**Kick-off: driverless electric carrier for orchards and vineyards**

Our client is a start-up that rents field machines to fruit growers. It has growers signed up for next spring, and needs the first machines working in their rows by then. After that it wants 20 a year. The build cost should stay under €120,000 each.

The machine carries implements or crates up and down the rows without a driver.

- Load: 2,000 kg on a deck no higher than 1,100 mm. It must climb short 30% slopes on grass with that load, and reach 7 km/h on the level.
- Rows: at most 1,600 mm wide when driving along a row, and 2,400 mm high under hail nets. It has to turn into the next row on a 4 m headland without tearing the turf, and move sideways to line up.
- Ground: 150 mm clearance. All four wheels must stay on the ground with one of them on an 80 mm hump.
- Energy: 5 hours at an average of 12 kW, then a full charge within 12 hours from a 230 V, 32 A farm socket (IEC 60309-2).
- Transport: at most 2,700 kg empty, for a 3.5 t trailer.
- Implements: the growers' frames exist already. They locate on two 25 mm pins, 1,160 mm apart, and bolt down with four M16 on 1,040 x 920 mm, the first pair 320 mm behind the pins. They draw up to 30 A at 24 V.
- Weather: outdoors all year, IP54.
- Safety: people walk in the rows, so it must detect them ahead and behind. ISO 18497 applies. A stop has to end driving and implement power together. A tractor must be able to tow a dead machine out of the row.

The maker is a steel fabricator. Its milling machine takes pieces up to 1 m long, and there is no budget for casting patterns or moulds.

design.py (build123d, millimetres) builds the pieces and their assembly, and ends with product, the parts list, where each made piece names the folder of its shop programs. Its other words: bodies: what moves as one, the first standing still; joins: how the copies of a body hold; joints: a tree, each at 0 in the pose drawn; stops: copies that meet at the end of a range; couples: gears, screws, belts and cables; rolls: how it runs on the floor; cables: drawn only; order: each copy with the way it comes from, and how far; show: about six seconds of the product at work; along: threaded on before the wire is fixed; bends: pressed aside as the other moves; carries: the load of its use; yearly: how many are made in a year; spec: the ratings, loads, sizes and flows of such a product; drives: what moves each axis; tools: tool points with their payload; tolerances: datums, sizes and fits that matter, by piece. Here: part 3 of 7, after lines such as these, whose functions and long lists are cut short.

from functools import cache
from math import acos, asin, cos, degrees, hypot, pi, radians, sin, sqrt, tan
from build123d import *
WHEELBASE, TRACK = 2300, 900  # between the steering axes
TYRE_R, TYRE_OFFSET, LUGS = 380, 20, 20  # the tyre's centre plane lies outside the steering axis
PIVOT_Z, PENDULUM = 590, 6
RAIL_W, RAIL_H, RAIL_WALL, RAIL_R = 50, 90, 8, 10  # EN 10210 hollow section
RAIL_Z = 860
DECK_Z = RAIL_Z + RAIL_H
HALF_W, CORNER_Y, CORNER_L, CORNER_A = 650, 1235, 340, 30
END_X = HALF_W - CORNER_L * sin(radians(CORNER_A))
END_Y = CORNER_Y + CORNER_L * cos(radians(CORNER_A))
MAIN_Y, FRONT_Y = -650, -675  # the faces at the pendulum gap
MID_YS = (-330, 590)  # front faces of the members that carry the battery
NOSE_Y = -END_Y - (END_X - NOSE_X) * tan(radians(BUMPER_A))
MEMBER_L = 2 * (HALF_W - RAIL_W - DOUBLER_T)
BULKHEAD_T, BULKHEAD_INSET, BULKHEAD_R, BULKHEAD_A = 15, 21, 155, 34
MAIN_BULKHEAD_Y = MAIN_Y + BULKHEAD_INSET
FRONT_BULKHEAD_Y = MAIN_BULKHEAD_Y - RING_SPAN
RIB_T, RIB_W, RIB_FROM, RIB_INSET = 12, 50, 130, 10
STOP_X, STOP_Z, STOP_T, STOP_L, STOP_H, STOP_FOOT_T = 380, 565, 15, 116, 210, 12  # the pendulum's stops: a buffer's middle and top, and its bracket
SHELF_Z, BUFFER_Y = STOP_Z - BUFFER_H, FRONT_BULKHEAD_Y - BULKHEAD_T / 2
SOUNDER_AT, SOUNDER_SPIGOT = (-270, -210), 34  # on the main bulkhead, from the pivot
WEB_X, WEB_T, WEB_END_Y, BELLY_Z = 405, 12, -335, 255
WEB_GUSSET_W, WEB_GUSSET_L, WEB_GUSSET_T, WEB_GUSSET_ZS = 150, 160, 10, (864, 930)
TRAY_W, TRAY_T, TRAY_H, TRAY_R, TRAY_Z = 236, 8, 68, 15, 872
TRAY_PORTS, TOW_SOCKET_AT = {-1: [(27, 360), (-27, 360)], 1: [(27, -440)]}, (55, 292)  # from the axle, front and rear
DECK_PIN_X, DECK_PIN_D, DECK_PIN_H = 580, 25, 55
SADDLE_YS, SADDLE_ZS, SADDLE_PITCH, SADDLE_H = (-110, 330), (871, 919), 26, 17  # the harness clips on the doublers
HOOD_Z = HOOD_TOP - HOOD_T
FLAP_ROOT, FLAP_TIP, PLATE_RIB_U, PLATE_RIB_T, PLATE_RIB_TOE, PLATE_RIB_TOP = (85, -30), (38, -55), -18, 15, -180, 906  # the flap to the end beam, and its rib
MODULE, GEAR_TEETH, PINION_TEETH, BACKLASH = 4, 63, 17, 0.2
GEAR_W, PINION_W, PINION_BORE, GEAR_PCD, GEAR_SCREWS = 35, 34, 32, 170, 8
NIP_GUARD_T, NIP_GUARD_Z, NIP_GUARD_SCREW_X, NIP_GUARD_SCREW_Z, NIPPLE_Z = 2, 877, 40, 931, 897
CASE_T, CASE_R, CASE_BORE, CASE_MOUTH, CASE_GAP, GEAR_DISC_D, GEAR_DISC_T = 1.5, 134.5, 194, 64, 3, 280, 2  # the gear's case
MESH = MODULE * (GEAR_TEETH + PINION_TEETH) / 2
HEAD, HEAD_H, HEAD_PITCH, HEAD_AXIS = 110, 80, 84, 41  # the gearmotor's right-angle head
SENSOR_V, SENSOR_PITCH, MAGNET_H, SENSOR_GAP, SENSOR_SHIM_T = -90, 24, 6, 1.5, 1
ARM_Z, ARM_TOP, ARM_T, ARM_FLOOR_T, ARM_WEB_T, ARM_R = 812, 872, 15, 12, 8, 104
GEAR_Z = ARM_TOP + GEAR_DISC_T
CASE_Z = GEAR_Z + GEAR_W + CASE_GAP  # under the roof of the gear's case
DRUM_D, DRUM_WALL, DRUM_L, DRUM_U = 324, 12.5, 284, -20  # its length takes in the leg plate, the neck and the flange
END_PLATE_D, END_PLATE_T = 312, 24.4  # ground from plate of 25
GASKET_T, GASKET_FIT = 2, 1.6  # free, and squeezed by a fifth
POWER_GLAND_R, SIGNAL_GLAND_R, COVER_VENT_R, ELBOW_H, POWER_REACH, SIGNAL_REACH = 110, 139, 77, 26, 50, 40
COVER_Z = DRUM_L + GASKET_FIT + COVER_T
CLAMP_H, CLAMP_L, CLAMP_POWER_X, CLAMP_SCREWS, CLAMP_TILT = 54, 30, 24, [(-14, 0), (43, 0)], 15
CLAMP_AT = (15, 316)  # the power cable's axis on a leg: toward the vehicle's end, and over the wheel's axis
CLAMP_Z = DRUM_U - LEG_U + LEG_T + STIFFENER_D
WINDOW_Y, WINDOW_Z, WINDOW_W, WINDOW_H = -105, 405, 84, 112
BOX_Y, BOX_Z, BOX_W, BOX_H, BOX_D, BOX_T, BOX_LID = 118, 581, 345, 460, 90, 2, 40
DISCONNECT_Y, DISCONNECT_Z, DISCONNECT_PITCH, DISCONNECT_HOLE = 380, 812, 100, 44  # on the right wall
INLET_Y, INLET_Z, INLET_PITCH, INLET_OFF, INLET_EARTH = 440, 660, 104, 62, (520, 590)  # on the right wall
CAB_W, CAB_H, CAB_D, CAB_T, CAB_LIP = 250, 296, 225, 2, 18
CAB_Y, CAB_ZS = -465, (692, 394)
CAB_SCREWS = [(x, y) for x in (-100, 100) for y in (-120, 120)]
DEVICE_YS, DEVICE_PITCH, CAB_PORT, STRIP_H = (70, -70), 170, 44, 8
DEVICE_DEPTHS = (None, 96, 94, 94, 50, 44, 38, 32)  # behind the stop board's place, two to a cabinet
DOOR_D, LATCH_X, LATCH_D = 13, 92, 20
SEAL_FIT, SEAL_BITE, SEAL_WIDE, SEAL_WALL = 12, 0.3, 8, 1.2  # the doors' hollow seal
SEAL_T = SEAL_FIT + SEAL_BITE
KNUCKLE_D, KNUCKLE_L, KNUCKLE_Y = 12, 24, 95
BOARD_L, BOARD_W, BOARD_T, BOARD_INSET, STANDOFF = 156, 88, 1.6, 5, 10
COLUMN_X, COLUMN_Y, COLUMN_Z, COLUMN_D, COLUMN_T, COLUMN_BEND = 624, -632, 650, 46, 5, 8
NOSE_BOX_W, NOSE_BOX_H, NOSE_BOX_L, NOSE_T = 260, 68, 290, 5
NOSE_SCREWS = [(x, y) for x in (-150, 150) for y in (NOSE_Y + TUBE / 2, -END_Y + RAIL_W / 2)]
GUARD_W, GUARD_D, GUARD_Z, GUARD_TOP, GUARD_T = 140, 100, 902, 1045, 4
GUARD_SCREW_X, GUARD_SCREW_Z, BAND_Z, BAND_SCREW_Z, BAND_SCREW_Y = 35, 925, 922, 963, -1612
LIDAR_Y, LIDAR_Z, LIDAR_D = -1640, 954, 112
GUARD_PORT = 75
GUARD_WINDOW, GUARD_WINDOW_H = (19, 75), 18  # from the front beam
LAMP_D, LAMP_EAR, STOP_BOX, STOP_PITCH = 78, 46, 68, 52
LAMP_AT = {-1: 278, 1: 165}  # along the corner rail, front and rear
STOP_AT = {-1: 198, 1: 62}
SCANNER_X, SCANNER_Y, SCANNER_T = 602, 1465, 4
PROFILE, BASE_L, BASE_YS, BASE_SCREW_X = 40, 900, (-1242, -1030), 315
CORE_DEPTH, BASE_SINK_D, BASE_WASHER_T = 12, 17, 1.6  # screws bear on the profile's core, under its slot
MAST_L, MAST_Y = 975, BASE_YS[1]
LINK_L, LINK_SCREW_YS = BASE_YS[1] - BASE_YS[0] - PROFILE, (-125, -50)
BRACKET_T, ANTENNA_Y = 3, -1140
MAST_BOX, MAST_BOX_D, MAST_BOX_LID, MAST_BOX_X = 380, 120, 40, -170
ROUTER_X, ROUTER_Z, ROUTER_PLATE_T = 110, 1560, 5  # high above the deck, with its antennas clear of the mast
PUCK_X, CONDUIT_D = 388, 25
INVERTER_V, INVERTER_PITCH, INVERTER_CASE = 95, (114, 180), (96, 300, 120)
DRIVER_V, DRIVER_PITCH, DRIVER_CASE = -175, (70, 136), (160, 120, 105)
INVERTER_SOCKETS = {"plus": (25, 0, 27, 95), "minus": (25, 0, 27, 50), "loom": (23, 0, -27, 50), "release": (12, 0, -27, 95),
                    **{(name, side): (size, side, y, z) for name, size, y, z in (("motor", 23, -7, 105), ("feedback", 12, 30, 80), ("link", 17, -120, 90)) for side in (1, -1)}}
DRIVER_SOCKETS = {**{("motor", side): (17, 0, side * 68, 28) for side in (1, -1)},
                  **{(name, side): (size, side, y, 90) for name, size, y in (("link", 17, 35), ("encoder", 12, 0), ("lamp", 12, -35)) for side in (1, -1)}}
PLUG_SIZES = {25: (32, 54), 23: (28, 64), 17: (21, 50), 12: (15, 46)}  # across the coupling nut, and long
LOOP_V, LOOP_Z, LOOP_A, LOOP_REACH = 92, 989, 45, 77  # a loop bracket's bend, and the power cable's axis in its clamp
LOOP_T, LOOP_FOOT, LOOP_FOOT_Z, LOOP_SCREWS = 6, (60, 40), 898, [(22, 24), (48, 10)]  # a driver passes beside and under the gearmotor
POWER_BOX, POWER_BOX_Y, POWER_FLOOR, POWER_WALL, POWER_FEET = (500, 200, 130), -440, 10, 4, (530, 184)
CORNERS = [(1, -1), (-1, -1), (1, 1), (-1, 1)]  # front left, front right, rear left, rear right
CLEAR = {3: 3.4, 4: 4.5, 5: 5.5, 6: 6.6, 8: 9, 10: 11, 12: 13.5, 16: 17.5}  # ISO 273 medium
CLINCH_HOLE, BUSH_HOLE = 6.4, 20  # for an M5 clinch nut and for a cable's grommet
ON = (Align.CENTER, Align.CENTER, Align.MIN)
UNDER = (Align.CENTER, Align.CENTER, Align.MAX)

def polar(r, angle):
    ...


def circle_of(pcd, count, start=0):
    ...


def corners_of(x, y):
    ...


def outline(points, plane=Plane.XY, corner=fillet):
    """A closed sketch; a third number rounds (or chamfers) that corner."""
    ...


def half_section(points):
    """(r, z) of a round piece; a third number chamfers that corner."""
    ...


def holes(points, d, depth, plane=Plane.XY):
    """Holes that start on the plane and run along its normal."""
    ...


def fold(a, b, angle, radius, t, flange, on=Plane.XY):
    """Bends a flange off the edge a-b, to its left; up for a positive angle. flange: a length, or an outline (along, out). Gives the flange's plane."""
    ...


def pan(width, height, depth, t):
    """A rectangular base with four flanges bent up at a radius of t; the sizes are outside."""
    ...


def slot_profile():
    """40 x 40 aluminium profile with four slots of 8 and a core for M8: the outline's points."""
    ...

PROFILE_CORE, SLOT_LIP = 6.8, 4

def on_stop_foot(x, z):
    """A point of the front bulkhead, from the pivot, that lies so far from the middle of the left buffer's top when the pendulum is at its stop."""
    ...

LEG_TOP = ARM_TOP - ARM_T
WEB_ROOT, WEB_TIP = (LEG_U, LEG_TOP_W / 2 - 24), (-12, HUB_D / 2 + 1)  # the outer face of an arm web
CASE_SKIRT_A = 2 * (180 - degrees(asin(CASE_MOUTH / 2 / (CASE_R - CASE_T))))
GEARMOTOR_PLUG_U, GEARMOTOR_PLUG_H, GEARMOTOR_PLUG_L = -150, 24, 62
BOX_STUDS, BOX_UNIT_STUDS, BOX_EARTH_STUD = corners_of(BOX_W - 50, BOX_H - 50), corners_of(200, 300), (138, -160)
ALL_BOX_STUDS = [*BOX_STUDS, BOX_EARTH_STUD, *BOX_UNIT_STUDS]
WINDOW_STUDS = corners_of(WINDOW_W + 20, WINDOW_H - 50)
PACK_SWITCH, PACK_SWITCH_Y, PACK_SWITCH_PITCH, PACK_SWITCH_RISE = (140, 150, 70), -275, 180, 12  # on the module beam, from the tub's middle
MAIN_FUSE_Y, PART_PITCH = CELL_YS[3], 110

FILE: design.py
def make_pack_switch():
    """Opens both poles inside the tub; its body stands over the modules' screws"""
    with BuildPart() as part:
        Box(32, PACK_SWITCH_PITCH + 20, 4, align=ON)
        Box(32, PACK_SWITCH[1], PACK_SWITCH_RISE, align=ON)
        with Locations((0, 0, PACK_SWITCH_RISE)):
            Box(*PACK_SWITCH, align=ON)
        holes(circle_of(PACK_SWITCH_PITCH, 2, 90), CLEAR[5], 4)
    return part.part


def make_main_fuse():
    """Lies in the middle of the string"""
    with BuildPart() as part:
        Box(32, PART_PITCH + 16, 4, align=ON)
        Box(32, PART_PITCH - 20, 26, align=ON)
        with Locations((0, 0, 36)):
            Cylinder(15, 60, rotation=(90, 0, 0))
        holes(circle_of(PART_PITCH, 2, 90), CLEAR[5], 4)
    return part.part


def make_service_disconnect():
    """Splits the string from outside the tub, whatever stands on the deck"""
    with BuildPart() as part:
        Box(64, DISCONNECT_PITCH + 20, 4, align=ON)
        Box(56, 76, 48, align=ON)
        Cylinder(DISCONNECT_HOLE / 2 - 1, 22, align=UNDER)
        extrude(outline([(-30, 48), (-22, 48), (-22, 68), (22, 68), (22, 48), (30, 48), (30, 78, 6), (-30, 78, 6)], Plane.YZ), 8, both=True)
        holes(circle_of(DISCONNECT_PITCH, 2, 90), CLEAR[6], 4)
    return part.part


POLE_NOSE = (6, 20)  # where the thread on a socket's nose starts and ends


def make_battery_socket():
    """One pole, safe to touch; M25 x 1.5 in the wall and on its nose"""
    with BuildPart() as part:
        revolve(half_section([(0, -9), (12.5, -9), (12.5, POLE_NOSE[1], 1), (0, POLE_NOSE[1])]), Axis.Z)
        with BuildSketch():
            RegularPolygon(15, 6, major_radius=False)
        extrude(amount=POLE_NOSE[0])
    return part.part


def plug(size):
    """Its coupling nut screws onto a socket's nose; z = 0 is the nut's face"""
    (d, length), deep = PLUG_SIZES[size], POLE_NOSE[1] - POLE_NOSE[0] + 1
    with BuildPart() as part:
        revolve(half_section([(size / 2, 0), (d / 2, 0), (d / 2, 22, 0.5), (0.4 * d, 22), (0.4 * d, length, 1), (0, length), (0, deep), (size / 2, deep)]), Axis.Z)
    return part.part


def make_battery_plug():
    return plug(25)


INLET_BOX, INLET_GLAND_AT = (80, 90, 100), (-28, 28)


def make_charge_inlet():
    """A sealed wall inlet that points down, with its axis 62 from the wall; y runs up"""
    mouth = Plane((0, -INLET_BOX[1] / 2, INLET_OFF), (1, 0, 0), (0, -1, 0))
    with BuildPart() as part:
        Box(INLET_PITCH + 20, INLET_BOX[1], 4, align=ON)
        Box(*INLET_BOX, align=ON)
        with Locations(mouth):  # IEC 60309-2, 32 A, 2P + E: a shroud of 57.3, 46 deep, and pins of 6, 6 and 8 on a circle of 25
            Cylinder(36, 6, align=ON)
            Cylinder(57.3 / 2, 52, align=ON)
        holes([(0, 0)], 51, 46, mouth.offset(6))
        for (x, y), d in zip(circle_of(25, 3, 90), (8, 6, 6)):
            with Locations(mouth * Location((x, y, 6))):
                Cylinder(d / 2, 45, align=ON)
        with BuildSketch(Plane.YZ):  # the gland
            with Locations(INLET_GLAND_AT):
                Circle(11)
        extrude(amount=INLET_BOX[0] / 2 + 20)
        holes(circle_of(INLET_PITCH, 2), CLEAR[6], 4)
    return part.part


def window_flange(t):
    with BuildSketch(mode=Mode.PRIVATE) as sketch:
        RectangleRounded(WINDOW_W + 40, WINDOW_H, 8)
    extrude(sketch.sketch, t)
    holes(WINDOW_STUDS, CLEAR[6], t)


def make_window_plate():
    """Shuts the window in the tub's wall from behind."""
    with BuildPart() as part:
        window_flange(6)
    return part.part


def make_window_gasket():
    """Between the plate and the wall"""
    with BuildPart() as part:
        window_flange(GASKET_T)
        with BuildSketch():
            RectangleRounded(WINDOW_W, WINDOW_H - 20, 8)
        extrude(amount=GASKET_T, mode=Mode.SUBTRACT)
    return part.part


def make_conduit_fitting():
    """M25 x 1.5, for a corrugated conduit of 25."""
    with BuildPart() as part:
        Cylinder(12.5, 9, align=UNDER)
        with BuildSketch():
            RegularPolygon(15, 6, major_radius=False)
        extrude(amount=6)
        Cylinder(15, 28, align=ON)
        with Locations((0, 0, 28)):
            CounterBoreHole(9, CONDUIT_D / 2, 14)
    return part.part


def make_gland(thread, flats, long, cable_d):
    """With a fine thread of 1.5, and closed on its cable."""
    with BuildPart() as part:
        Cylinder(thread / 2, 8, align=UNDER)
        with BuildSketch():
            RegularPolygon(flats / 2, 6, major_radius=False)
        extrude(amount=5)
        Cylinder(flats / 2 - 0.5, long, align=ON)
        Hole(cable_d / 2)
    return part.part


def make_lock_nut(d, flats, high):
    with BuildPart() as part:
        with BuildSketch():
            RegularPolygon(flats / 2, 6, major_radius=False)
            Circle(d / 2, mode=Mode.SUBTRACT)
        extrude(amount=high)
    return part.part


BOX_PORT_D, BOX_PORT_Z, BOX_PORTS = 32, 28, [(-1, -110), (1, -15)]  # each port's wall, and its height from the middle
BOX_UNIT = (200, 270, 72)
BOX_LID_XS, BOX_LID_Z = (-120, 120), 61
BOX_WALL_X, BOX_WALL_Y = BOX_W / 2 - BOX_T - 0.5, BOX_H / 2 - BOX_T - 0.5
BOX_SOCKET_Y, VENT_W, VENT_L, VENT_PITCH = -110, 10, 34, 16
UNIT_GLAND_L, FAN_D, FAN_COLLAR_D, FAN_COLLAR_H, DUCT_T = 20, 120, 150, 79, 10  # the duct's foam is squeezed by 30%
SWITCH_Y, SWITCH_CASE, SWITCH_PITCH, SWITCH_LEAD_ZS, OUTLET_Y = 193, (110, 44, 70), 170, (56, 24), 100  # the implement's contactor, and the converter's outlet for it
SWITCH_STUDS = [(k * SWITCH_PITCH / 2, SWITCH_Y) for k in (-1, 1)]


@cache
def make_grommet(d, length):
    """A push-in bush with its flange on z = 0; the membrane that closes round each lead is left out"""
    with BuildPart() as part:
        revolve(half_section([(d / 2 - 3, -length), (d / 2, -length), (d / 2, 0), (d / 2 + 2, 0), (d / 2 + 2, 2), (d / 2 - 3, 2)]), Axis.Z)
    return part.part


def make_panel_socket():
    """M32 x 1.5, with its cap on"""
    with BuildPart() as part:
        revolve(half_section([(0, -14), (BOX_PORT_D / 2, -14), (BOX_PORT_D / 2, 0), (21, 0), (21, 4), (17, 4), (17, 16), (20, 16), (20, 38, 2), (0, 38)]), Axis.Z)
    return part.part


def make_side_box():
    """A vented guard round a sealed unit; no terminal lies open in it."""
    t, depth = BOX_T, BOX_D - 20
    with BuildPart() as part:
        pan(2 * BOX_WALL_X, 2 * BOX_WALL_Y, depth, t)
        holes(ALL_BOX_STUDS, 7, t)
        holes(SWITCH_STUDS, 6, t)
        for side, height in [*BOX_PORTS, (1, BOX_SOCKET_Y)]:
            holes([(height, BOX_PORT_Z)], BOX_PORT_D, side * BOX_W, Plane.YZ)
        for side in (-1, 1):
            holes([(x, BOX_LID_Z) for x in BOX_LID_XS], CLINCH_HOLE, side * BOX_H, Plane.XZ)
        for wall, middle, count in ((Plane.XZ, 0, 19), (Plane.YZ, 115, 12)):  # air goes in below and out at the side
            with BuildSketch(wall):
                with Locations((middle, BOX_PORT_Z)):
                    with GridLocations(VENT_PITCH, 1, count, 1):
                        SlotOverall(VENT_L, VENT_W, rotation=90)
            extrude(amount=BOX_H, mode=Mode.SUBTRACT)
    return part.part


def box_lid(fan):
    with BuildPart() as part:
        pan(BOX_W, BOX_H, BOX_LID, BOX_T)
        for side in (-1, 1):
            holes([(x, BOX_D - BOX_LID_Z) for x in BOX_LID_XS], CLEAR[5], side * BOX_H, Plane.XZ)
        if fan:
            with BuildSketch():
                for x in range(-3 * VENT_PITCH, 4 * VENT_PITCH, VENT_PITCH):
                    with Locations((x, 0)):
                        SlotOverall(2 * round(sqrt((FAN_D / 2 - 3) ** 2 - x ** 2)) - 4, VENT_W, rotation=90)
            extrude(amount=BOX_T, mode=Mode.SUBTRACT)
    return part.part


def make_side_box_lid():
    return box_lid(False)


def make_charger_lid():
    """The charger's fan draws outside air through its grille, and blows it along the fins and out by the box's slots"""
    return box_lid(True)


def make_fan_duct():
    """Stuck in the charger's lid, it seals on the fan's collar, so that the fan draws no warm air from the box"""
    with BuildPart() as part:
        Cylinder(FAN_COLLAR_D / 2, DUCT_T, align=ON)
        Hole(FAN_D / 2)
    return part.part


def finned_unit(foot, case, fins, screws, size, glands=(), strip=False):
    """A bought unit on a foot plate, with a ribbed case, and cable glands in its sides or a terminal strip on top."""
    with BuildPart() as part:
        Box(*foot, align=ON)
        Box(*case, align=ON)
        if fins:
            with Locations((0, 0, case[2])):
                with GridLocations(case[0] / fins, 1, fins - 1, 1):
                    Box(case[0] / fins / 2, case[1], case[2] / 6, align=UNDER, mode=Mode.SUBTRACT)
        for side, y, z, d in glands:
            with Locations(Plane((side * case[0] / 2, y, z), z_dir=(side, 0, 0))):
                Cylinder(d / 2, UNIT_GLAND_L, align=ON)
        if strip:
            with Locations((0, 0, case[2] + STRIP_H)):
                Box(case[0] - 16, 16, STRIP_H + case[2] / 5, align=UNDER)
        holes(screws, CLEAR[size], foot[2])
    return part.part


def box_unit(*glands):
    """Each pair of leads enters by a gland with two bores, in line with a port of the box"""
    return finned_unit((224, 324, 4), BOX_UNIT, 8, BOX_UNIT_STUDS, 6, [*[(side, y, BOX_PORT_Z - BOX_T, 34) for side, y in BOX_PORTS], *glands])


def make_converter():
    return box_unit((-1, OUTLET_Y, SWITCH_LEAD_ZS[0] - BOX_T, 22))


def make_charger():
    with BuildPart() as part:
        add(box_unit((1, BOX_SOCKET_Y, BOX_PORT_Z - BOX_T, 24)))
        Cylinder(FAN_COLLAR_D / 2, FAN_COLLAR_H, align=ON)
        holes([(0, 0)], FAN_D, -8, Plane.XY.offset(FAN_COLLAR_H))  # the fan and its guard are left out
    return part.part


def make_implement_contactor():
    """Between the converter and the implement's socket"""
    power, control = (z - BOX_T for z in SWITCH_LEAD_ZS)
    return finned_unit((SWITCH_PITCH + 16, SWITCH_CASE[1], 4), SWITCH_CASE, 0, circle_of(SWITCH_PITCH, 2), 6, [(-1, 0, power, 22), (1, 0, power, 22), (1, 0, control, 12)])


def socket_planes(case, sockets):
    """Each socket's thread, and the plane on the case that its nose stands on."""
    return {name: (size, Plane((side * case[0] / 2, along, z), (0, 0, 1), (side, 0, 0)) if side else Plane((along, case[1] / 2, z), (0, 0, 1), (0, 1, 0)))
            for name, (size, side, along, z) in sockets.items()}


INVERTER_NOSES, DRIVER_NOSES = socket_planes(INVERTER_CASE, INVERTER_SOCKETS), socket_planes(DRIVER_CASE, DRIVER_SOCKETS)


def drive_unit(foot, case, fins, pitch, noses):
    """Every cable has a keyed socket of its own, with room before it to pull the plug"""
    with BuildPart() as part:
        add(finned_unit(foot, case, fins, corners_of(*pitch), 6))
        for size, plane in noses.values():
            with Locations(plane):
                Box(size + 5, size + 5, POLE_NOSE[0], align=ON)
                Cylinder(size / 2, POLE_NOSE[1], align=ON)
    return part.part


def make_inverter():
    return drive_unit((130, INVERTER_CASE[1], 6), INVERTER_CASE, 7, INVERTER_PITCH, INVERTER_NOSES)


def make_steering_drive():
    return drive_unit((DRIVER_CASE[0], 152, 4), DRIVER_CASE, 10, DRIVER_PITCH, DRIVER_NOSES)


def cabinet_unit(width, depth, fins=0):
    return finned_unit((DEVICE_PITCH + 14, width, 4), (DEVICE_PITCH - 20, width, depth), fins, circle_of(DEVICE_PITCH, 2), 5, strip=True)


def make_buffer_battery():
    return cabinet_unit(65, DEVICE_DEPTHS[2])


def make_vehicle_controller():
    return cabinet_unit(84, DEVICE_DEPTHS[4], 8)


def make_safety_controller():
    return cabinet_unit(80, DEVICE_DEPTHS[1])


def make_radio_stop_receiver():
    return cabinet_unit(70, DEVICE_DEPTHS[5])


def make_fuse_block():
    return cabinet_unit(70, DEVICE_DEPTHS[6], 12)


def make_can_gateway():
    return cabinet_unit(60, DEVICE_DEPTHS[7])


# ======== Power box

# The battery's two busbars lie toward +x and the drives' toward -x, with a contactor between them in each pole: plus, then minus
POLE_YS, CONTACTOR_PITCH, STUD_PITCH, CONTACTOR_H = (-50, 50), 68, 30, 60
PRECHARGE_AT, MONITOR_AT = (-150, 0), (150, 0)
POST_X, FEEDER_XS, BUSBAR_T, BUSBAR_END, BRANCH_FUSE_H = 125, (55, 90, 158), 4, 172, 40
CONTACTORS = [(0, y) for y in POLE_YS]
POWER_LID_SCREWS = corners_of(POWER_BOX[0] - 20, POWER_BOX[1] - 20)
POWER_PART_SCREWS = [*[(0, y + k * CONTACTOR_PITCH / 2) for y in POLE_YS for k in (-1, 1)], *[(x + k * PART_PITCH / 2, y) for x, y in (PRECHARGE_AT, MONITOR_AT) for k in (-1, 1)]]
POWER_POSTS = [(side * POST_X, y) for side in (1, -1) for y in POLE_YS]
BUSBAR_STUDS = [(side * x, y) for side in (1, -1) for y in POLE_YS for x in FEEDER_XS]
FUSED_STUDS = BUSBAR_STUDS[:2]
PORT_ZS, BRANCH_YS = (52, 104), (25, 72)  # the glands' two rows in the end walls; converter and charger
POWER_PORTS = [(side, y, z) for side, z in ((1, PORT_ZS[0]), (-1, PORT_ZS[0]), (-1, PORT_ZS[1])) for y in POLE_YS]  # battery, rear bay, front bay
BRANCH_PORTS = [*[(1, k * y, PORT_ZS[1]) for y in BRANCH_YS for k in (-1, 1)], (1, 0, PORT_ZS[0])]  # the last takes the control cable


def make_power_box():
    length, width, height = POWER_BOX
    with BuildPart() as part:
        with BuildSketch():
            RectangleRounded(length, width, 8)
        extrude(amount=height)
        Box(POWER_FEET[0] + 22, POWER_FEET[1] + 22, 6, align=ON)
        with BuildSketch(Plane.XY.offset(height)):
            Rectangle(length - 2 * POWER_WALL, width - 2 * POWER_WALL)
            with Locations(*POWER_LID_SCREWS):
                Rectangle(16, 16, mode=Mode.SUBTRACT)
        extrude(amount=POWER_FLOOR - height, mode=Mode.SUBTRACT)
        holes(corners_of(*POWER_FEET), CLEAR[6], 6)
        holes(POWER_LID_SCREWS, 5, -16, Plane.XY.offset(height))
        holes(POWER_PART_SCREWS, 5, 1 - POWER_FLOOR, Plane.XY.offset(POWER_FLOOR))
        holes(POWER_POSTS, 8, 1 - POWER_FLOOR, Plane.XY.offset(POWER_FLOOR))
        for d, ports in ((25, POWER_PORTS), (16, BRANCH_PORTS)):
            for side, y, z in ports:
                holes([(y, z)], d, side * length, Plane.YZ)
    return part.part


def make_power_box_lid():
    with BuildPart() as part:
        with BuildSketch():
            RectangleRounded(*POWER_BOX[:2], 8)
        extrude(amount=6)
        holes(POWER_LID_SCREWS, CLEAR[5], 6)
    return part.part


def make_contactor():
    with BuildPart() as part:
        Box(24, CONTACTOR_PITCH + 14, 4, align=ON)
        Cylinder(27, CONTACTOR_H, align=ON)
        holes(circle_of(STUD_PITCH, 2), 8, -14, Plane.XY.offset(CONTACTOR_H))
        holes(circle_of(CONTACTOR_PITCH, 2, 90), CLEAR[5], 4)
    return part.part


def make_insulator():
    with BuildPart() as part:
        with BuildSketch():
            RegularPolygon(15, 6, major_radius=False)
        extrude(amount=CONTACTOR_H)
        with Locations((0, 0, -8)):
            Cylinder(4, CONTACTOR_H + 24, align=ON)
    return part.part


def make_busbar():
    start = STUD_PITCH / 2
    with BuildPart() as part:
        extrude(outline([(start - 11, -12, 3), (BUSBAR_END, -12, 3), (BUSBAR_END, 12, 3), (start - 11, 12, 3)]), BUSBAR_T)
        holes([(start, 0), (POST_X, 0)], CLEAR[8], BUSBAR_T)
        holes([(x, 0) for x in FEEDER_XS], 6, BUSBAR_T)  # for the clinch studs
    return part.part


def make_branch_fuse():
    with BuildPart() as part:
        revolve(half_section([(3, 0), (9, 0), (9, BRANCH_FUSE_H, 1), (0, BRANCH_FUSE_H), (0, 10), (3, 10)]), Axis.Z)
    return part.part


def make_precharge_unit():
    return finned_unit((PART_PITCH + 14, 44, 4), (PART_PITCH - 20, 44, 36), 6, circle_of(PART_PITCH, 2), 5)


def make_insulation_monitor():
    return finned_unit((PART_PITCH + 14, 60, 4), (PART_PITCH - 20, 60, 22), 0, circle_of(PART_PITCH, 2), 5)


# ======== Side cabinets: x runs toward the rear, y along the height, z toward the door

DOOR_Z = CAB_D + SEAL_FIT + CAB_T  # the door's outer face
HINGE_X, HINGE_Z = -CAB_W / 2 - KNUCKLE_D / 2, DOOR_Z - 9

BOARD_HOLES = [*corners_of(BOARD_L - 2 * BOARD_INSET, BOARD_W - 2 * BOARD_INSET), *[(-12, k * (BOARD_W / 2 - BOARD_INSET)) for k in (-1, 1)]]
TILT_AT, TILT_HOLES = (64, -72), [(42, -72), (86, -72)]  # the tilt sensor, from the stop board's middle
COLUMN_SCREWS = [(COLUMN_Z + z, COLUMN_X - 60) for z in (50, 125)]
COLUMN_NUTS, COLUMN_PORT = [(z - CAB_ZS[0], x - WEB_X) for z, x in COLUMN_SCREWS], (-118, 180)
BOARD_PLUGS = {"supply": (-59, -36), "power box": (-33, -36), "controller": (28, -36), "front bay": (-42, 36), "rear bay": (18, 36), "column": (56, 36)}
HINGE_SCREWS = [(k * (KNUCKLE_Y + 7), HINGE_Z - 19) for k in (-1, 1)]


def make_cabinet_shell():
    t = CAB_T
    x, y, wall = CAB_W / 2 - t, CAB_H / 2 - 2 * t, CAB_D - 4 * t
    with BuildPart() as part:
        extrude(outline([(-x, -y), (x, -y), (x, y), (-x, y)]), t)
        for side in (1, -1):
            plane = fold((-side * x, side * y), (side * x, side * y), 90, t, t, wall)
            fold((0, wall), (2 * x, wall), 90, t, t, CAB_LIP - 2 * t, plane)
        holes(CAB_SCREWS, CLEAR[8], t)
        holes([(k * DEVICE_PITCH / 2, v) for k in (-1, 1) for v in DEVICE_YS], CLEAR[5], t)
        holes([(0, 0)], CAB_PORT, t)
    return part.part


def cabinet_wall(nuts=(), port=None):
    """x runs along the height, y toward the door; the lip bends inward."""
    t = CAB_T
    x, lip, top = CAB_H / 2, CAB_H / 2 - CAB_LIP - 0.5, CAB_D - 2 * t
    with BuildPart() as part:
        extrude(outline([(-x, 0, 4), (x, 0, 4), (x, CAB_D, 4), (lip + 3, CAB_D), (lip + 3, top - 3), (lip, top - 3), (lip, top),
                         (-lip, top), (-lip, top - 3), (-lip - 3, top - 3), (-lip - 3, CAB_D), (-x, CAB_D, 4)]), t)
        fold((-lip, top), (lip, top), 90, t, t, CAB_LIP - 2 * t)
        if nuts:
            holes(nuts, CLINCH_HOLE, t)
        if port:
            holes([port], 12.4, t)
    return part.part


def make_lock_wall():
    return cabinet_wall()


def make_hinge_wall():
    return cabinet_wall(HINGE_SCREWS)


def make_column_wall():
    return cabinet_wall(HINGE_SCREWS + COLUMN_NUTS, COLUMN_PORT)


def make_door():
    with BuildPart() as part:
        pan(CAB_W, CAB_H, DOOR_D, CAB_T)
        holes([(LATCH_X, 0)], LATCH_D, CAB_T)
    return part.part


def make_door_seal():
    """A hollow profile with a breathing hole; it folds at about 1 N a cm, so that a hand shuts the door. It is 14 high when free, and is drawn folded, a few tenths into the walls"""
    middle = CAB_W - 22, CAB_H - 22
    with BuildPart() as part:
        for inset, mode in ((0, Mode.ADD), (SEAL_WALL, Mode.SUBTRACT)):
            wide = SEAL_WIDE - 2 * inset
            with BuildSketch(Plane.XY.offset(inset)):
                RectangleRounded(middle[0] + wide, middle[1] + wide, 8 + wide / 2)
                RectangleRounded(middle[0] - wide, middle[1] - wide, 8 - wide / 2, mode=Mode.SUBTRACT)
            extrude(amount=SEAL_T - 2 * inset, mode=mode)
            if not inset:
                fillet(part.edges().group_by(Axis.Z)[0], 1.5)
        holes([(0, SEAL_T / 2)], 2, middle[1] / 2, Plane.XZ)
    return part.part


def make_door_knuckle():
    with BuildPart() as part:
        Cylinder(KNUCKLE_D / 2, KNUCKLE_L, align=ON)
        Hole(3.25)
    return part.part


def make_hinge_pin():
    """A screw-on leaf with its pin; the door's flange swings round its nose."""
    r, nose = KNUCKLE_D / 2, KNUCKLE_D / 2 - 0.4
    with BuildPart() as part:
        with BuildSketch():
            Polygon((-r, -28), (r, -28), (r, -6), (nose, 0), (-nose, 0), (-r, -6), align=None)
            Circle(nose)
        extrude(amount=14)
        Cylinder(3, KNUCKLE_L - 2, align=UNDER)
        holes([(HINGE_SCREWS[0][1] - HINGE_Z, 7)], CLEAR[5], KNUCKLE_D, Plane.YZ.offset(-r))
    return part.part


TONGUE_Z, SQUARE = CAB_D - CAB_T - DOOR_Z, 7  # from the door's outer face to the back of the wall's lip


def make_latch_housing():
    """Of a quarter-turn lock; z = 0 is the door's outer face."""
    with BuildPart() as part:
        revolve(half_section([(5.1, TONGUE_Z + 0.2), (LATCH_D / 2, TONGUE_Z + 0.2), (LATCH_D / 2, 0), (15, 0), (15, 5, 1), (5.1, 5)]), Axis.Z)
    return part.part


def make_latch_knob():
    with BuildPart() as part:
        with BuildSketch(Plane.XY.offset(5.1)):
            RectangleRounded(7, 38, 3)
            Circle(7)
        extrude(amount=12)
        with Locations((0, 0, TONGUE_Z)):
            Cylinder(5, 6 - TONGUE_Z, align=ON)
            Box(SQUARE, SQUARE, 1.8, align=UNDER)
        holes([(0, 0)], 5, 11, Plane.XY.offset(TONGUE_Z - 1.8))
    return part.part


def make_latch_tongue():
    """Shut, 9 behind the wall's lip; its leading flank is a ramp of 27 degrees that draws the door onto its seal."""
    with BuildPart() as part:
        extrude(outline([(7, -4), (7, 0), (-2, 0), (-14, -6), (-14, -9), (-3, -4)], Plane.YZ.offset(7)), 17)
        Cylinder(11.5, 4, align=UNDER)
        Box(SQUARE + 0.1, SQUARE + 0.1, 2, align=UNDER, mode=Mode.SUBTRACT)
        Hole(CLEAR[5] / 2)
    return part.part


def make_board_plate():
    with BuildPart() as part:
        with BuildSketch():
            RectangleRounded(DEVICE_PITCH + 14, BOARD_W + 2, 4)
            with Locations((TILT_AT[0], TILT_AT[1] + 10)):  # the tilt sensor's tab
                RectangleRounded(56, 70, 4)
        extrude(amount=CAB_T)
        holes(circle_of(DEVICE_PITCH, 2), CLEAR[5], CAB_T)
        holes(BOARD_HOLES + TILT_HOLES, 4.2, CAB_T)
    return part.part


def make_stop_board():
    with BuildPart() as part:
        Box(BOARD_L, BOARD_W, BOARD_T, align=ON)
        holes(BOARD_HOLES, 3.2, BOARD_T)
    return part.part


def make_tilt_sensor():
    """Stands below the stop board, on the frame that carries the deck"""
    with BuildPart() as part:
        Box(52, 40, BOARD_T, align=ON)
        Box(34, 40, 22, align=ON)
        holes(circle_of(44, 2), 3.2, BOARD_T)
    return part.part


def make_column_bracket():
    """Lies on the cabinet's front wall; x counts from the column's axis, y from its foot."""
    t, r = COLUMN_T, COLUMN_BEND
    centre = CAB_Y - CAB_W / 2 - COLUMN_Y - t - r
    reach = centre + 24
    with BuildPart() as part:
        extrude(outline([(-72, r), (-22, r), (-22, 165, 4), (-70, 160, 4), (-140, 72, 4)]), t)
        plane = fold((-22, r), (-72, r), 90, r, t, [(0, 0), (50, 0), (50, 12), (0, reach, 6), (-46, reach, 6), (-46, 7, 3), (0, 7)])
        holes([(-22, centre)], 16.5, t, plane)
        holes([(x - COLUMN_X, z - COLUMN_Z) for z, x in COLUMN_SCREWS], CLEAR[5], t)
    return part.part


def make_column_base():
    with BuildPart() as part:
        Cylinder(COLUMN_D / 2, 46, align=ON)
        Cylinder(8, 21, align=UNDER)
    return part.part


def make_column_light():
    with BuildPart() as part:
        revolve(half_section([(0, 0), (COLUMN_D / 2, 0, 1), (COLUMN_D / 2, 37, 1), (0, 37)]), Axis.Z)
    return part.part


# ======== Nose, lamps and stop buttons

def make_nose_plate():
    """y counts from the bumper's face."""
    rear = -END_Y + RAIL_W - NOSE_Y
    with BuildPart() as part:
        extrude(outline([(-168, 4, 10), (168, 4, 10), (168, rear, 10), (-168, rear, 10)]), NOSE_T)
        holes([(x, y - NOSE_Y) for x, y in NOSE_SCREWS], CLEAR[6], NOSE_T)
    return part.part


def make_nose_box():
    t = NOSE_T
    x = NOSE_BOX_W / 2 - 2 * t
    with BuildPart() as part:
        extrude(outline([(-x, 0), (x, 0), (x, NOSE_BOX_L), (-x, NOSE_BOX_L)]), t)
        fold((-x, 0), (-x, NOSE_BOX_L), 90, t, t, NOSE_BOX_H - 2 * t)
        fold((x, NOSE_BOX_L), (x, 0), 90, t, t, NOSE_BOX_H - 2 * t)
    return part.part


def make_nose_box_face():
    x, top = NOSE_BOX_W / 2 - NOSE_T, NOSE_BOX_H
    with BuildPart() as part:
        extrude(outline([(-x, NOSE_T, 6), (x, NOSE_T, 6), (x, top), (-x, top)]), NOSE_T)
        holes([(0, 43)], 6, NOSE_T)
    return part.part


def make_lidar_guard():
    """The back lies on the front beam; y runs up from the guard's foot."""
    t, high = GUARD_T, GUARD_TOP - GUARD_Z
    x = GUARD_W / 2 - 2 * t
    with BuildPart() as part:
        extrude(outline([(-x, 0), (x, 0), (x, high), (-x, high)]), t)
        near, far, deep = (v - 2 * t for v in (*GUARD_WINDOW, GUARD_D))
        wall = [(0, 0), (high, 0), (high, deep), (0, deep), (0, far), (GUARD_WINDOW_H, far, 3), (GUARD_WINDOW_H, near, 3), (0, near)]
        fold((-x, 0), (-x, high), 90, t, t, wall)
        fold((x, high), (x, 0), 90, t, t, [(high - u, *rest) for u, *rest in wall])
        holes([(k * GUARD_SCREW_X, GUARD_SCREW_Z - GUARD_Z) for k in (-1, 1)], CLEAR[8], t)
        holes([(0, GUARD_PORT)], BUSH_HOLE, t)
        for side in (-1, 1):
            holes([(BAND_SCREW_Z - GUARD_Z, -END_Y - BAND_SCREW_Y)], 4, side * GUARD_W, Plane.YZ)
    return part.part


def make_guard_roof():
    """The origin lies on the lidar's axis."""
    x, back = GUARD_W / 2, -END_Y - LIDAR_Y
    with BuildPart() as part:
        extrude(outline([(-x, back, 8), (-x, -30), (-36, -x), (36, -x), (x, -30), (x, back, 8)]), GUARD_T)
    return part.part


def make_lidar_shelf():
    x, back = GUARD_W / 2 - GUARD_T, -END_Y - LIDAR_Y - GUARD_T
    with BuildPart() as part:
        extrude(outline([(-x, back, 5), (-x, -58, 57), (x, -58, 57), (x, back, 5)]), GUARD_T)
        holes([(0, 0)], CLEAR[6], GUARD_T)
    return part.part


def make_guard_band():
    """Rolled round the lidar's foot; x runs up, and the roll starts at y = 0."""
    t, high, leg = BRACKET_T, 50, BAND_SCREW_Y - LIDAR_Y + 12
    with BuildPart() as part:
        extrude(outline([(0, 0), (-14, -14), (-14, -leg), (high, -leg), (high, 0)]), t)
        fold((0, 0), (high, 0), 180, GUARD_W / 2, t, [(0, 0), (high, 0), (high, leg), (-14, leg), (-14, 14)])
        holes([(BAND_SCREW_Z - BAND_Z, 12 - leg)], CLEAR[4], GUARD_W + 2 * t)
    return part.part


def make_lidar():
    r = LIDAR_D / 2
    with BuildPart() as part:
        revolve(half_section([(0, 0), (r, 0), (r, 22), (r - 1, 22), (r - 1, 66), (r, 66), (r, 72, 2), (r - 10, 72), (r - 10, 80, 2), (0, 80)]), Axis.Z)
        holes([(0, 0)], 6, 10)
    return part.part


def make_lamp_base():
    with BuildPart() as part:
        with BuildSketch():
            Circle(LAMP_D / 2)
            with Locations((LAMP_EAR - 12, 0)):
                RectangleRounded(44, 56, 16)
        extrude(amount=3)
        Cylinder(LAMP_D / 2 - 2, 24, align=ON)
        holes([(LAMP_EAR, 0)], CLEAR[5], 3)
    return part.part


def make_lamp_lens():
    r = LAMP_D / 2
    with BuildPart() as part:
        revolve(outline([(0, 0), (r, 0), (r, 20, 2), (r - 3, 20), (r - 3, 26, 4), (0, 28)], Plane.XZ), Axis.Z)
        with BuildSketch(Plane.XY.offset(26)):  # the flutes that spread its light
            with GridLocations(14, 1, 3, 1):
                SlotOverall(52, 1.6, rotation=90)
        extrude(amount=2, mode=Mode.SUBTRACT)
    return part.part


STOP_SCREWS, STOP_GLAND_Z = [(k * STOP_PITCH / 2, k * STOP_PITCH / 2) for k in (-1, 1)], 26


def make_stop_box():
    with BuildPart() as part:
        with BuildSketch():
            RectangleRounded(STOP_BOX, STOP_BOX, 6)
        extrude(amount=52)
        Cylinder(29, 84, align=ON)  # the collar that guards the button, with a window in each side
        holes([(0, 0)], 50, 20, Plane.XY.offset(64))
        with BuildSketch(Plane.YZ):
            with Locations((0, 71)):
                SlotOverall(26, 10)
        extrude(amount=29, both=True, mode=Mode.SUBTRACT)
        holes(STOP_SCREWS, CLEAR[4], 52)
        holes(STOP_SCREWS, 8, 60, Plane.XY.offset(6))
        holes([(0, 0)], 22.3, 30, Plane.XY.offset(34))
        holes([(0, STOP_GLAND_Z)], 20, -10, Plane.XZ.offset(STOP_BOX / 2))
    return part.part


def make_stop_button():
    with BuildPart() as part:
        revolve(outline([(0, 34), (11.1, 34), (11.1, 69), (20, 69), (20, 86, 6), (0, 88)], Plane.XZ), Axis.Z)
    return part.part


SCANNER_SCREWS = [(k * 22, 88) for k in (-1, 1)]  # from the scanner's axis, and down from the rail


def scanner_hood(hand):
    """Its top is welded under the corner rail; x counts from the scanner's axis, y back from the front flange."""
    t = SCANNER_T
    with BuildPart() as part:
        extrude(outline([(-150, 40), (-90, 40), (-70, 2 * t), (32, 2 * t), (32, 75), (-30, 75), (-150, 60)]), t)
        front = fold((29, 2 * t), (-45, 2 * t), 90, t, t, [(0, 0), (74, 0), (100, 50), (100, 99, 3), (-5, 99, 3), (-5, 6)])
        fold((32, 75), (32, 3 * t), 90, t, t, 99)
        holes([(29 - x, down - 2 * t) for x, down in SCANNER_SCREWS], CLEAR[4], t, front)
        if hand < 0:
            mirror(about=Plane.YZ, mode=Mode.REPLACE)
    return part.part


def make_left_scanner_hood():
    return scanner_hood(-1)


def make_right_scanner_hood():
    return scanner_hood(1)


def make_scanner():
    """z counts down from the rail, y back from the hood's front flange."""
    with BuildPart() as part:
        with Locations((0, 31, 72)):
            Box(62, 62, 98, align=ON)
        chamfer(part.edges().filter_by(Axis.Z).group_by(Axis.Y)[-1], 16)
        holes(SCANNER_SCREWS, 4, -10, Plane.XZ)
    return part.part


# ======== Mast

def profile(length):
    with BuildSketch(mode=Mode.PRIVATE) as sketch:
        Polygon(*slot_profile(), align=None)
        Circle(PROFILE_CORE / 2, mode=Mode.SUBTRACT)
    extrude(sketch.sketch, length)


def base_bar(mast):
    with BuildPart() as part:
        profile(BASE_L)
        top = Plane.XZ.offset(-PROFILE / 2)
        holes([(0, BASE_L / 2 + k * BASE_SCREW_X) for k in (-1, 1)] + [(0, BASE_L / 2)] * mast, CLEAR[8], PROFILE, top)
        holes([(0, BASE_L / 2 + k * BASE_SCREW_X) for k in (-1, 1)], BASE_SINK_D, CORE_DEPTH, top)
        if mast:
            holes([(0, BASE_L / 2)], 15, -CORE_DEPTH, Plane.XZ.offset(PROFILE / 2))  # sinks the mast screw's head
        else:
            front = Plane.YZ.offset(-PROFILE / 2)
            holes([(0, BASE_L / 2)], CLEAR[8], PROFILE, front)
            holes([(0, BASE_L / 2)], 15, CORE_DEPTH, front)
    return part.part


def make_front_base_bar():
    return base_bar(False)


def make_rear_base_bar():
    return base_bar(True)


def make_mast():
    with BuildPart() as part:
        profile(MAST_L)
        holes([(0, 0)], 8, 24)
    return part.part


def make_base_link():
    """Joins the two base bars and takes the gusset's tab"""
    with BuildPart() as part:
        profile(LINK_L)
        holes([(0, 0)], 8, 24)
    return part.part


def make_end_cap():
    """Its ribbed peg is drawn plain"""
    with BuildPart() as part:
        with BuildSketch():
            RectangleRounded(PROFILE, PROFILE, 3)
        extrude(amount=4)
        Cylinder(PROFILE_CORE / 2 + 0.04, 10, align=UNDER)
    return part.part


def make_mast_tie():
    """Keeps the antenna's lead in its slot; its head lies behind the mast."""
    with BuildPart() as part:
        with BuildSketch():
            RectangleRounded(PROFILE + 2.4, PROFILE + 2.4, 3.2)
            with Locations((10, PROFILE / 2 + 2.5)):
                Rectangle(7, 5)
            RectangleRounded(PROFILE, PROFILE, 2, mode=Mode.SUBTRACT)
        extrude(amount=4.8)
    return part.part


GUSSET_SCREW_ZS, GUSSET_FOOT_X = (50, 108), 62
HEAD_SCREW_ZS, MAST_BOX_SCREW_ZS = (-80, -130), (-130, 130)


def make_mast_gusset():
    """Lies on the mast's side: x runs along the vehicle, y up from the base bar."""
    t = BRACKET_T
    with BuildPart() as part:
        tab = [(-148, 2 * t), (-148, 2 - PROFILE, 4), (-26, 2 - PROFILE, 4), (-26, 2 * t)]
        extrude(outline([*tab, (148, 2 * t), (16, 148, 4), (-16, 148, 4)]), t)
        foot = fold((136, 2 * t), (-20, 2 * t), 90, t, t, [(0, 0), (156, 0), (156, 56, 6), (112, 56, 6)])
        holes([(0, z) for z in GUSSET_SCREW_ZS] + [(y, -PROFILE / 2) for y in LINK_SCREW_YS], CLEAR[8], t)
        with BuildSketch():
            with Locations((-32, 28)):
                RectangleRounded(28, 24, 2)
        extrude(amount=t, mode=Mode.SUBTRACT)
        holes([(136, GUSSET_FOOT_X - PROFILE / 2 - 2 * t)], CLEAR[8], t, foot)
    return part.part


HEAD_W, HEAD_RIB_H, HEAD_RIB_L = 104, 78, 115


def make_head_bracket():
    """Lies on the mast's front face; y counts from its top."""
    x = HEAD_W / 2
    with BuildPart() as part:
        extrude(outline([(-x, 0), (-x, -HEAD_RIB_H - 4), (-17, -152, 3), (17, -152, 3), (x, -HEAD_RIB_H - 4), (x, 0)]), BRACKET_T)
        holes([(0, z) for z in HEAD_SCREW_ZS], CLEAR[8], BRACKET_T)
    return part.part


def make_head_rib():
    with BuildPart() as part:
        extrude(outline([(0, 0), (HEAD_RIB_L, 0), (HEAD_RIB_L, -6), (14, -HEAD_RIB_H), (0, -HEAD_RIB_H)]), BRACKET_T)
    return part.part


ANTENNA_SCREWS = circle_of(64, 2, 90)


def make_antenna_plate():
    back = MAST_Y + PROFILE / 2 - ANTENNA_Y
    with BuildPart() as part:
        with BuildSketch():
            Circle(90)
            with Locations((0, back / 2)):
                RectangleRounded(108, back, 6)
        extrude(amount=BRACKET_T)
        holes(ANTENNA_SCREWS, CLEAR[5], BRACKET_T)
        holes([(0, 0)], BUSH_HOLE, BRACKET_T)
    return part.part


def make_satellite_antenna():
    with BuildPart() as part:
        revolve(outline([(0, 0), (84, 0), (84, 8), (81, 8), (78, 72, 8), (0, 76)], Plane.XZ), Axis.Z)
        with PolarLocations(80, 6, 15):
            with Locations((0, 0, 36)):
                Box(12, 40, 50, align=ON, mode=Mode.SUBTRACT)
        holes(ANTENNA_SCREWS, 5, 12)
    return part.part


MAST_LID_SCREWS = corners_of(MAST_BOX - 36, MAST_BOX - 36)
MAST_UNITS = [(-20, 85), (-20, -25), (-20, -115)]  # computer, switch, receiver
CONDUIT_PORTS, LIDAR_PORT, ROUTER_PORT = [(138, 60), (138, 24)], (100, 40), (-45, 30)
MAST_UNIT_DEPTHS = (62, 50, 40)


def make_mast_cabinet():
    """A stock enclosure, drilled; y runs up, z toward the lid."""
    depth = MAST_BOX_D - MAST_BOX_LID
    with BuildPart() as part:
        with BuildSketch():
            RectangleRounded(MAST_BOX, MAST_BOX, 6)
        extrude(amount=depth)
        with BuildSketch(Plane.XY.offset(depth)):
            Rectangle(MAST_BOX - 6, MAST_BOX - 6)
            with Locations(*MAST_LID_SCREWS):
                Rectangle(30, 30, mode=Mode.SUBTRACT)
        extrude(amount=8 - depth, mode=Mode.SUBTRACT)
        holes(MAST_LID_SCREWS, 6, -20, Plane.XY.offset(depth))
        holes([(-MAST_BOX_X, z) for z in MAST_BOX_SCREW_ZS], CLEAR[8], 8)
        holes([(x + k * DEVICE_PITCH / 2, y) for x, y in MAST_UNITS for k in (-1, 1)], 5, -7, Plane.XY.offset(8))
        holes(CONDUIT_PORTS, 25, MAST_BOX, Plane.YZ)
        holes([LIDAR_PORT], 12, MAST_BOX, Plane.XZ)
        holes([ROUTER_PORT], 12, MAST_BOX, Plane.YZ)
    return part.part


def make_mast_cabinet_lid():
    """z = 0 is its rim."""
    with BuildPart() as part:
        with BuildSketch():
            RectangleRounded(MAST_BOX, MAST_BOX, 6)
        extrude(amount=MAST_BOX_LID)
        fillet(part.edges().group_by(Axis.Z)[-1], 3)
        with BuildSketch():
            Rectangle(MAST_BOX - 6, MAST_BOX - 6)
            with Locations(*MAST_LID_SCREWS):
                Rectangle(30, 30, mode=Mode.SUBTRACT)
        extrude(amount=MAST_BOX_LID - 3, mode=Mode.SUBTRACT)
        with Locations(*[(x, y, MAST_BOX_LID) for x, y in MAST_LID_SCREWS]):
            CounterBoreHole(CLEAR[6] / 2, 9, 7)
    return part.part


def make_computer():
    return cabinet_unit(130, MAST_UNIT_DEPTHS[0], 10)


def make_ethernet_switch():
    return cabinet_unit(60, MAST_UNIT_DEPTHS[1])


def make_satellite_receiver():
    return cabinet_unit(80, MAST_UNIT_DEPTHS[2])


ROUTER_PLATE_SCREWS = [(0, k * 18) for k in (-1, 1)]


def make_router_plate():
    """Lies on the mast's front face and holds the router beside it; x counts from the mast's middle, y runs up"""
    with BuildPart() as part:
        extrude(outline([(-16, -30, 5), (ROUTER_X + 75, -30, 5), (ROUTER_X + 75, 30, 5), (-16, 30, 5)]), ROUTER_PLATE_T)
        holes(ROUTER_PLATE_SCREWS, CLEAR[8], ROUTER_PLATE_T)
        holes([(ROUTER_X + k * 65, 0) for k in (-1, 1)], 5, ROUTER_PLATE_T)
    return part.part


def make_router():
    """Sits on its plate beside the mast, with six rod antennas; y runs up, z to the front."""
    with BuildPart() as part:
        Box(146, 60, 4, align=ON)
        Box(110, 80, 44, align=ON)
        holes(circle_of(130, 2), CLEAR[5], 4)
        for x, z, lean in ((-48, 14, -11), (-34, 32, -4), (-18, 14, -1), (-2, 32, 1), (12, 14, 2), (26, 32, 4)):
            with Locations(Plane((-x, 36, z), (0, 0, 1), (-sin(radians(lean)), cos(radians(lean)), 0))):
                Box(9, 16, 172, align=ON)
    return part.part


def make_radio_antenna():
    with BuildPart() as part:
        revolve(outline([(0, -11), (4, -11), (4, 0), (55, 0), (55, 9, 6), (7, 15), (7, 66, 3), (0, 66)], Plane.XZ), Axis.Z)
    return part.part


# ======== Places

UP, DOWN, FRONT, REAR, LEFT, RIGHT = (0, 0, 1), (0, 0, -1), (0, -1, 0), (0, 1, 0), (1, 0, 0), (-1, 0, 0)
SIDES = (1, -1)


def at(origin, z=UP, x=None):
    return Plane(origin, x or (REAR if abs(z[0]) == 1 else LEFT), z).location


def spots(place, points, z=0, flip=False):
    """Places on a plane; a screw there points down that plane's z, or up if flipped."""
    return [place * Location((x, y, z), (180 * flip, 0, 0)) for x, y in points]


def lift(z, turn=0):
    return Location((0, 0, z), (0, 0, turn))


def in_bay(k, x, v, z):
    sx, sy = CORNERS[k]
    return sx * x, sy * (WHEELBASE / 2 - v), z


def on_loop(k, point, way):
    """A plane across a motor's loop; its x points to the grey cable, which is tied under the orange one."""
    along = Vector(in_bay(k, *way)) - Vector(in_bay(k, 0, 0, 0))
    return Plane(in_bay(k, *point), along.cross(along.cross(Vector(UP))), along)


def rail_at(p, q, height=RAIL_H):
    """A rail whose outer face runs from p to q; it lies upside down where the inside is to the right."""
    inside = (q[0] - p[0]) * (p[1] * 0.7 - p[1]) + (q[1] - p[1]) * p[0] > 0
    return at((*p, RAIL_Z if inside else RAIL_Z + height), UP if inside else DOWN, (q[0] - p[0], q[1] - p[1], 0))


def rib_at(side):
    along, out = polar(1, BULKHEAD_A), polar(1, BULKHEAD_A - 90)
    r = BULKHEAD_R - RIB_INSET - RIB_T * (side > 0)
    x, z = (RIB_FROM * a + r * o for a, o in zip(along, out))
    return at((side * x, FRONT_BULKHEAD_Y - BULKHEAD_T, PIVOT_Z + z), (out[0], 0, side * out[1]), (side * along[0], 0, along[1]))


def web_at(side):
    way = Vector(WEB_TIP[0] - WEB_ROOT[0], side * (WEB_TIP[1] - WEB_ROOT[1])).normalized()
    start = (WEB_ROOT[0] + ARM_WEB_T * abs(way.Y), side * WEB_ROOT[1], ARM_Z + ARM_FLOOR_T if side > 0 else LEG_TOP)
    return at(start, (side * way.Y, -side * way.X, 0), tuple(way))


AXLES = [Location((sx * TRACK / 2, sy * WHEELBASE / 2, 0), (0, 0, 90 - 90 * sx)) for sx, sy in CORNERS]
HANDS = [-sx * sy for sx, sy in CORNERS]
MOTORS = [axle * at((DRUM_U, 0, TYRE_R), RIGHT, FRONT) for axle in AXLES]
HUBS = [axle * at((DRUM_U + END_PLATE_T, 0, TYRE_R), LEFT, REAR) for axle in AXLES]
POWER_PLUGS, SIGNAL_PLUGS = ([motor * Location((0, r, COVER_Z), (0, 0, turn)) for motor in MOTORS] for r, turn in ((POWER_GLAND_R, 0), (SIGNAL_GLAND_R, 90)))
LOOP_BRACKETS = [axle * at(((TRAY_W - TRACK) / 2, hand * LOOP_V, LOOP_FOOT_Z), LEFT) for axle, hand in zip(AXLES, HANDS)]
LOOP_ARMS = [bracket * Location((0, 0, 2 * LOOP_T), (0, hand * LOOP_A, 0)) * Location((-hand * LOOP_REACH, LOOP_Z - LOOP_FOOT_Z, -LOOP_T)) for bracket, hand in zip(LOOP_BRACKETS, HANDS)]
LEG_FACES = [motor * Location((hand * CLAMP_AT[0], CLAMP_AT[1], CLAMP_Z)) for motor, hand in zip(MOTORS, HANDS)]
CLAMPS = [face * lift(0, 90 + hand * CLAMP_TILT) * Location((-CLAMP_POWER_X, 0, 0)) for face, hand in zip(LEG_FACES + LOOP_ARMS, 2 * HANDS)]
PINION_Z = HOOD_Z - HEAD_H - 1 - PINION_W
PINION_PHASE = -90 + (GEAR_TEETH / 4 % 1 - 0.5) * 360 / PINION_TEETH
GEARMOTORS = [axle * Location((0, hand * MESH, HOOD_Z)) for axle, hand in zip(AXLES, HANDS)]
PINIONS = [place * lift(PINION_Z - HOOD_Z, hand * PINION_PHASE) for place, hand in zip(GEARMOTORS, HANDS)]
NIP_GUARDS = [axle * at((0, hand * (MESH + HEAD / 2 + NIP_GUARD_T), NIP_GUARD_Z), (0, -hand, 0), (hand, 0, 0)) for axle, hand in zip(AXLES, HANDS)]
GEARMOTOR_PLUGS = [place * at((GEARMOTOR_PLUG_U, hand * 40, -HEAD_AXIS), (0, hand, 0), RIGHT) for place, hand in zip(GEARMOTORS, HANDS)]
GEAR_CASES = [axle * lift(CASE_Z, 90 - 90 * hand) for axle, hand in zip(AXLES, HANDS)]
CASE_SKIRT = lift(GEAR_Z + CASE_GAP - CASE_Z, 270 - CASE_SKIRT_A / 2) * at((CASE_R, 0, 0), RIGHT, UP)
SENSORS = [axle * Location((0, hand * SENSOR_V, HOOD_Z - SENSOR_SHIM_T), (0, 0, 90 - 90 * hand)) for axle, hand in zip(AXLES, HANDS)]
CORNER_RAILS = [rail_at((sx * HALF_W, sy * CORNER_Y), (sx * END_X, sy * END_Y)) for sx, sy in CORNERS]
LAMPS = [rail * at((LAMP_AT[sy], 0, RAIL_H / 2), FRONT) for rail, (_, sy) in zip(CORNER_RAILS, CORNERS)]
STOP_CORNERS = (0, 2, 3)
STOPS = [CORNER_RAILS[k] * at((STOP_AT[CORNERS[k][1]], 0, RAIL_H / 2), FRONT) * lift(0, 90 + 90 * HANDS[k]) for k in STOP_CORNERS]
RING = at((0, MAIN_BULKHEAD_Y, PIVOT_Z), FRONT)
BUFFERS = [at((side * STOP_X, BUFFER_Y, SHELF_Z)) for side in SIDES]
STOP_FEET = [Location((side * on_stop_foot(0, 0)[0], BUFFER_Y, PIVOT_Z + on_stop_foot(0, 0)[1]), (0, -side * PENDULUM, 0)) for side in SIDES]
SOUNDER = RING * Location((*SOUNDER_AT, 0))
WEB_GUSSETS = [at((x + k * WEB_T / 2, MID_YS[0], z + WEB_GUSSET_T * (k > 0)), (0, 0, -k), (k, 0, 0)) for x in (WEB_X - WEB_T / 2, WEB_T / 2 - WEB_X) for z in WEB_GUSSET_ZS for k in SIDES]
PIVOT_RIBS = [axle * at((PLATE_RIB_U + PLATE_RIB_T * (hand < 0), 0, 0), (hand, 0, 0), (0, hand, 0)) for axle, hand in zip(AXLES, HANDS)]
TRAYS = [at((0, sy * WHEELBASE / 2, TRAY_Z)) for sy in (-1, 1)]
TRAY_GROMMETS = [place for tray_place, sy in zip(TRAYS, (-1, 1)) for place in spots(tray_place, TRAY_PORTS[sy], TRAY_T)]
SADDLES = {side: [at((side * MEMBER_L / 2, y, z), (-side, 0, 0)) for z in zs for y in SADDLE_YS] for side, zs in ((1, SADDLE_ZS), (-1, SADDLE_ZS[:1]))}
DECK_PINS = [at((side * DECK_PIN_X, MAIN_Y + RAIL_W / 2, DECK_Z)) for side in SIDES]
INVERTERS, DRIVERS = ([place * lift(TRAY_T, turn) * Location((0, v, 0)) for place, turn in zip(TRAYS, (0, 180))] for v in (INVERTER_V, DRIVER_V))
TOW_SOCKET = TRAYS[1] * at((*TOW_SOCKET_AT, 0), DOWN)
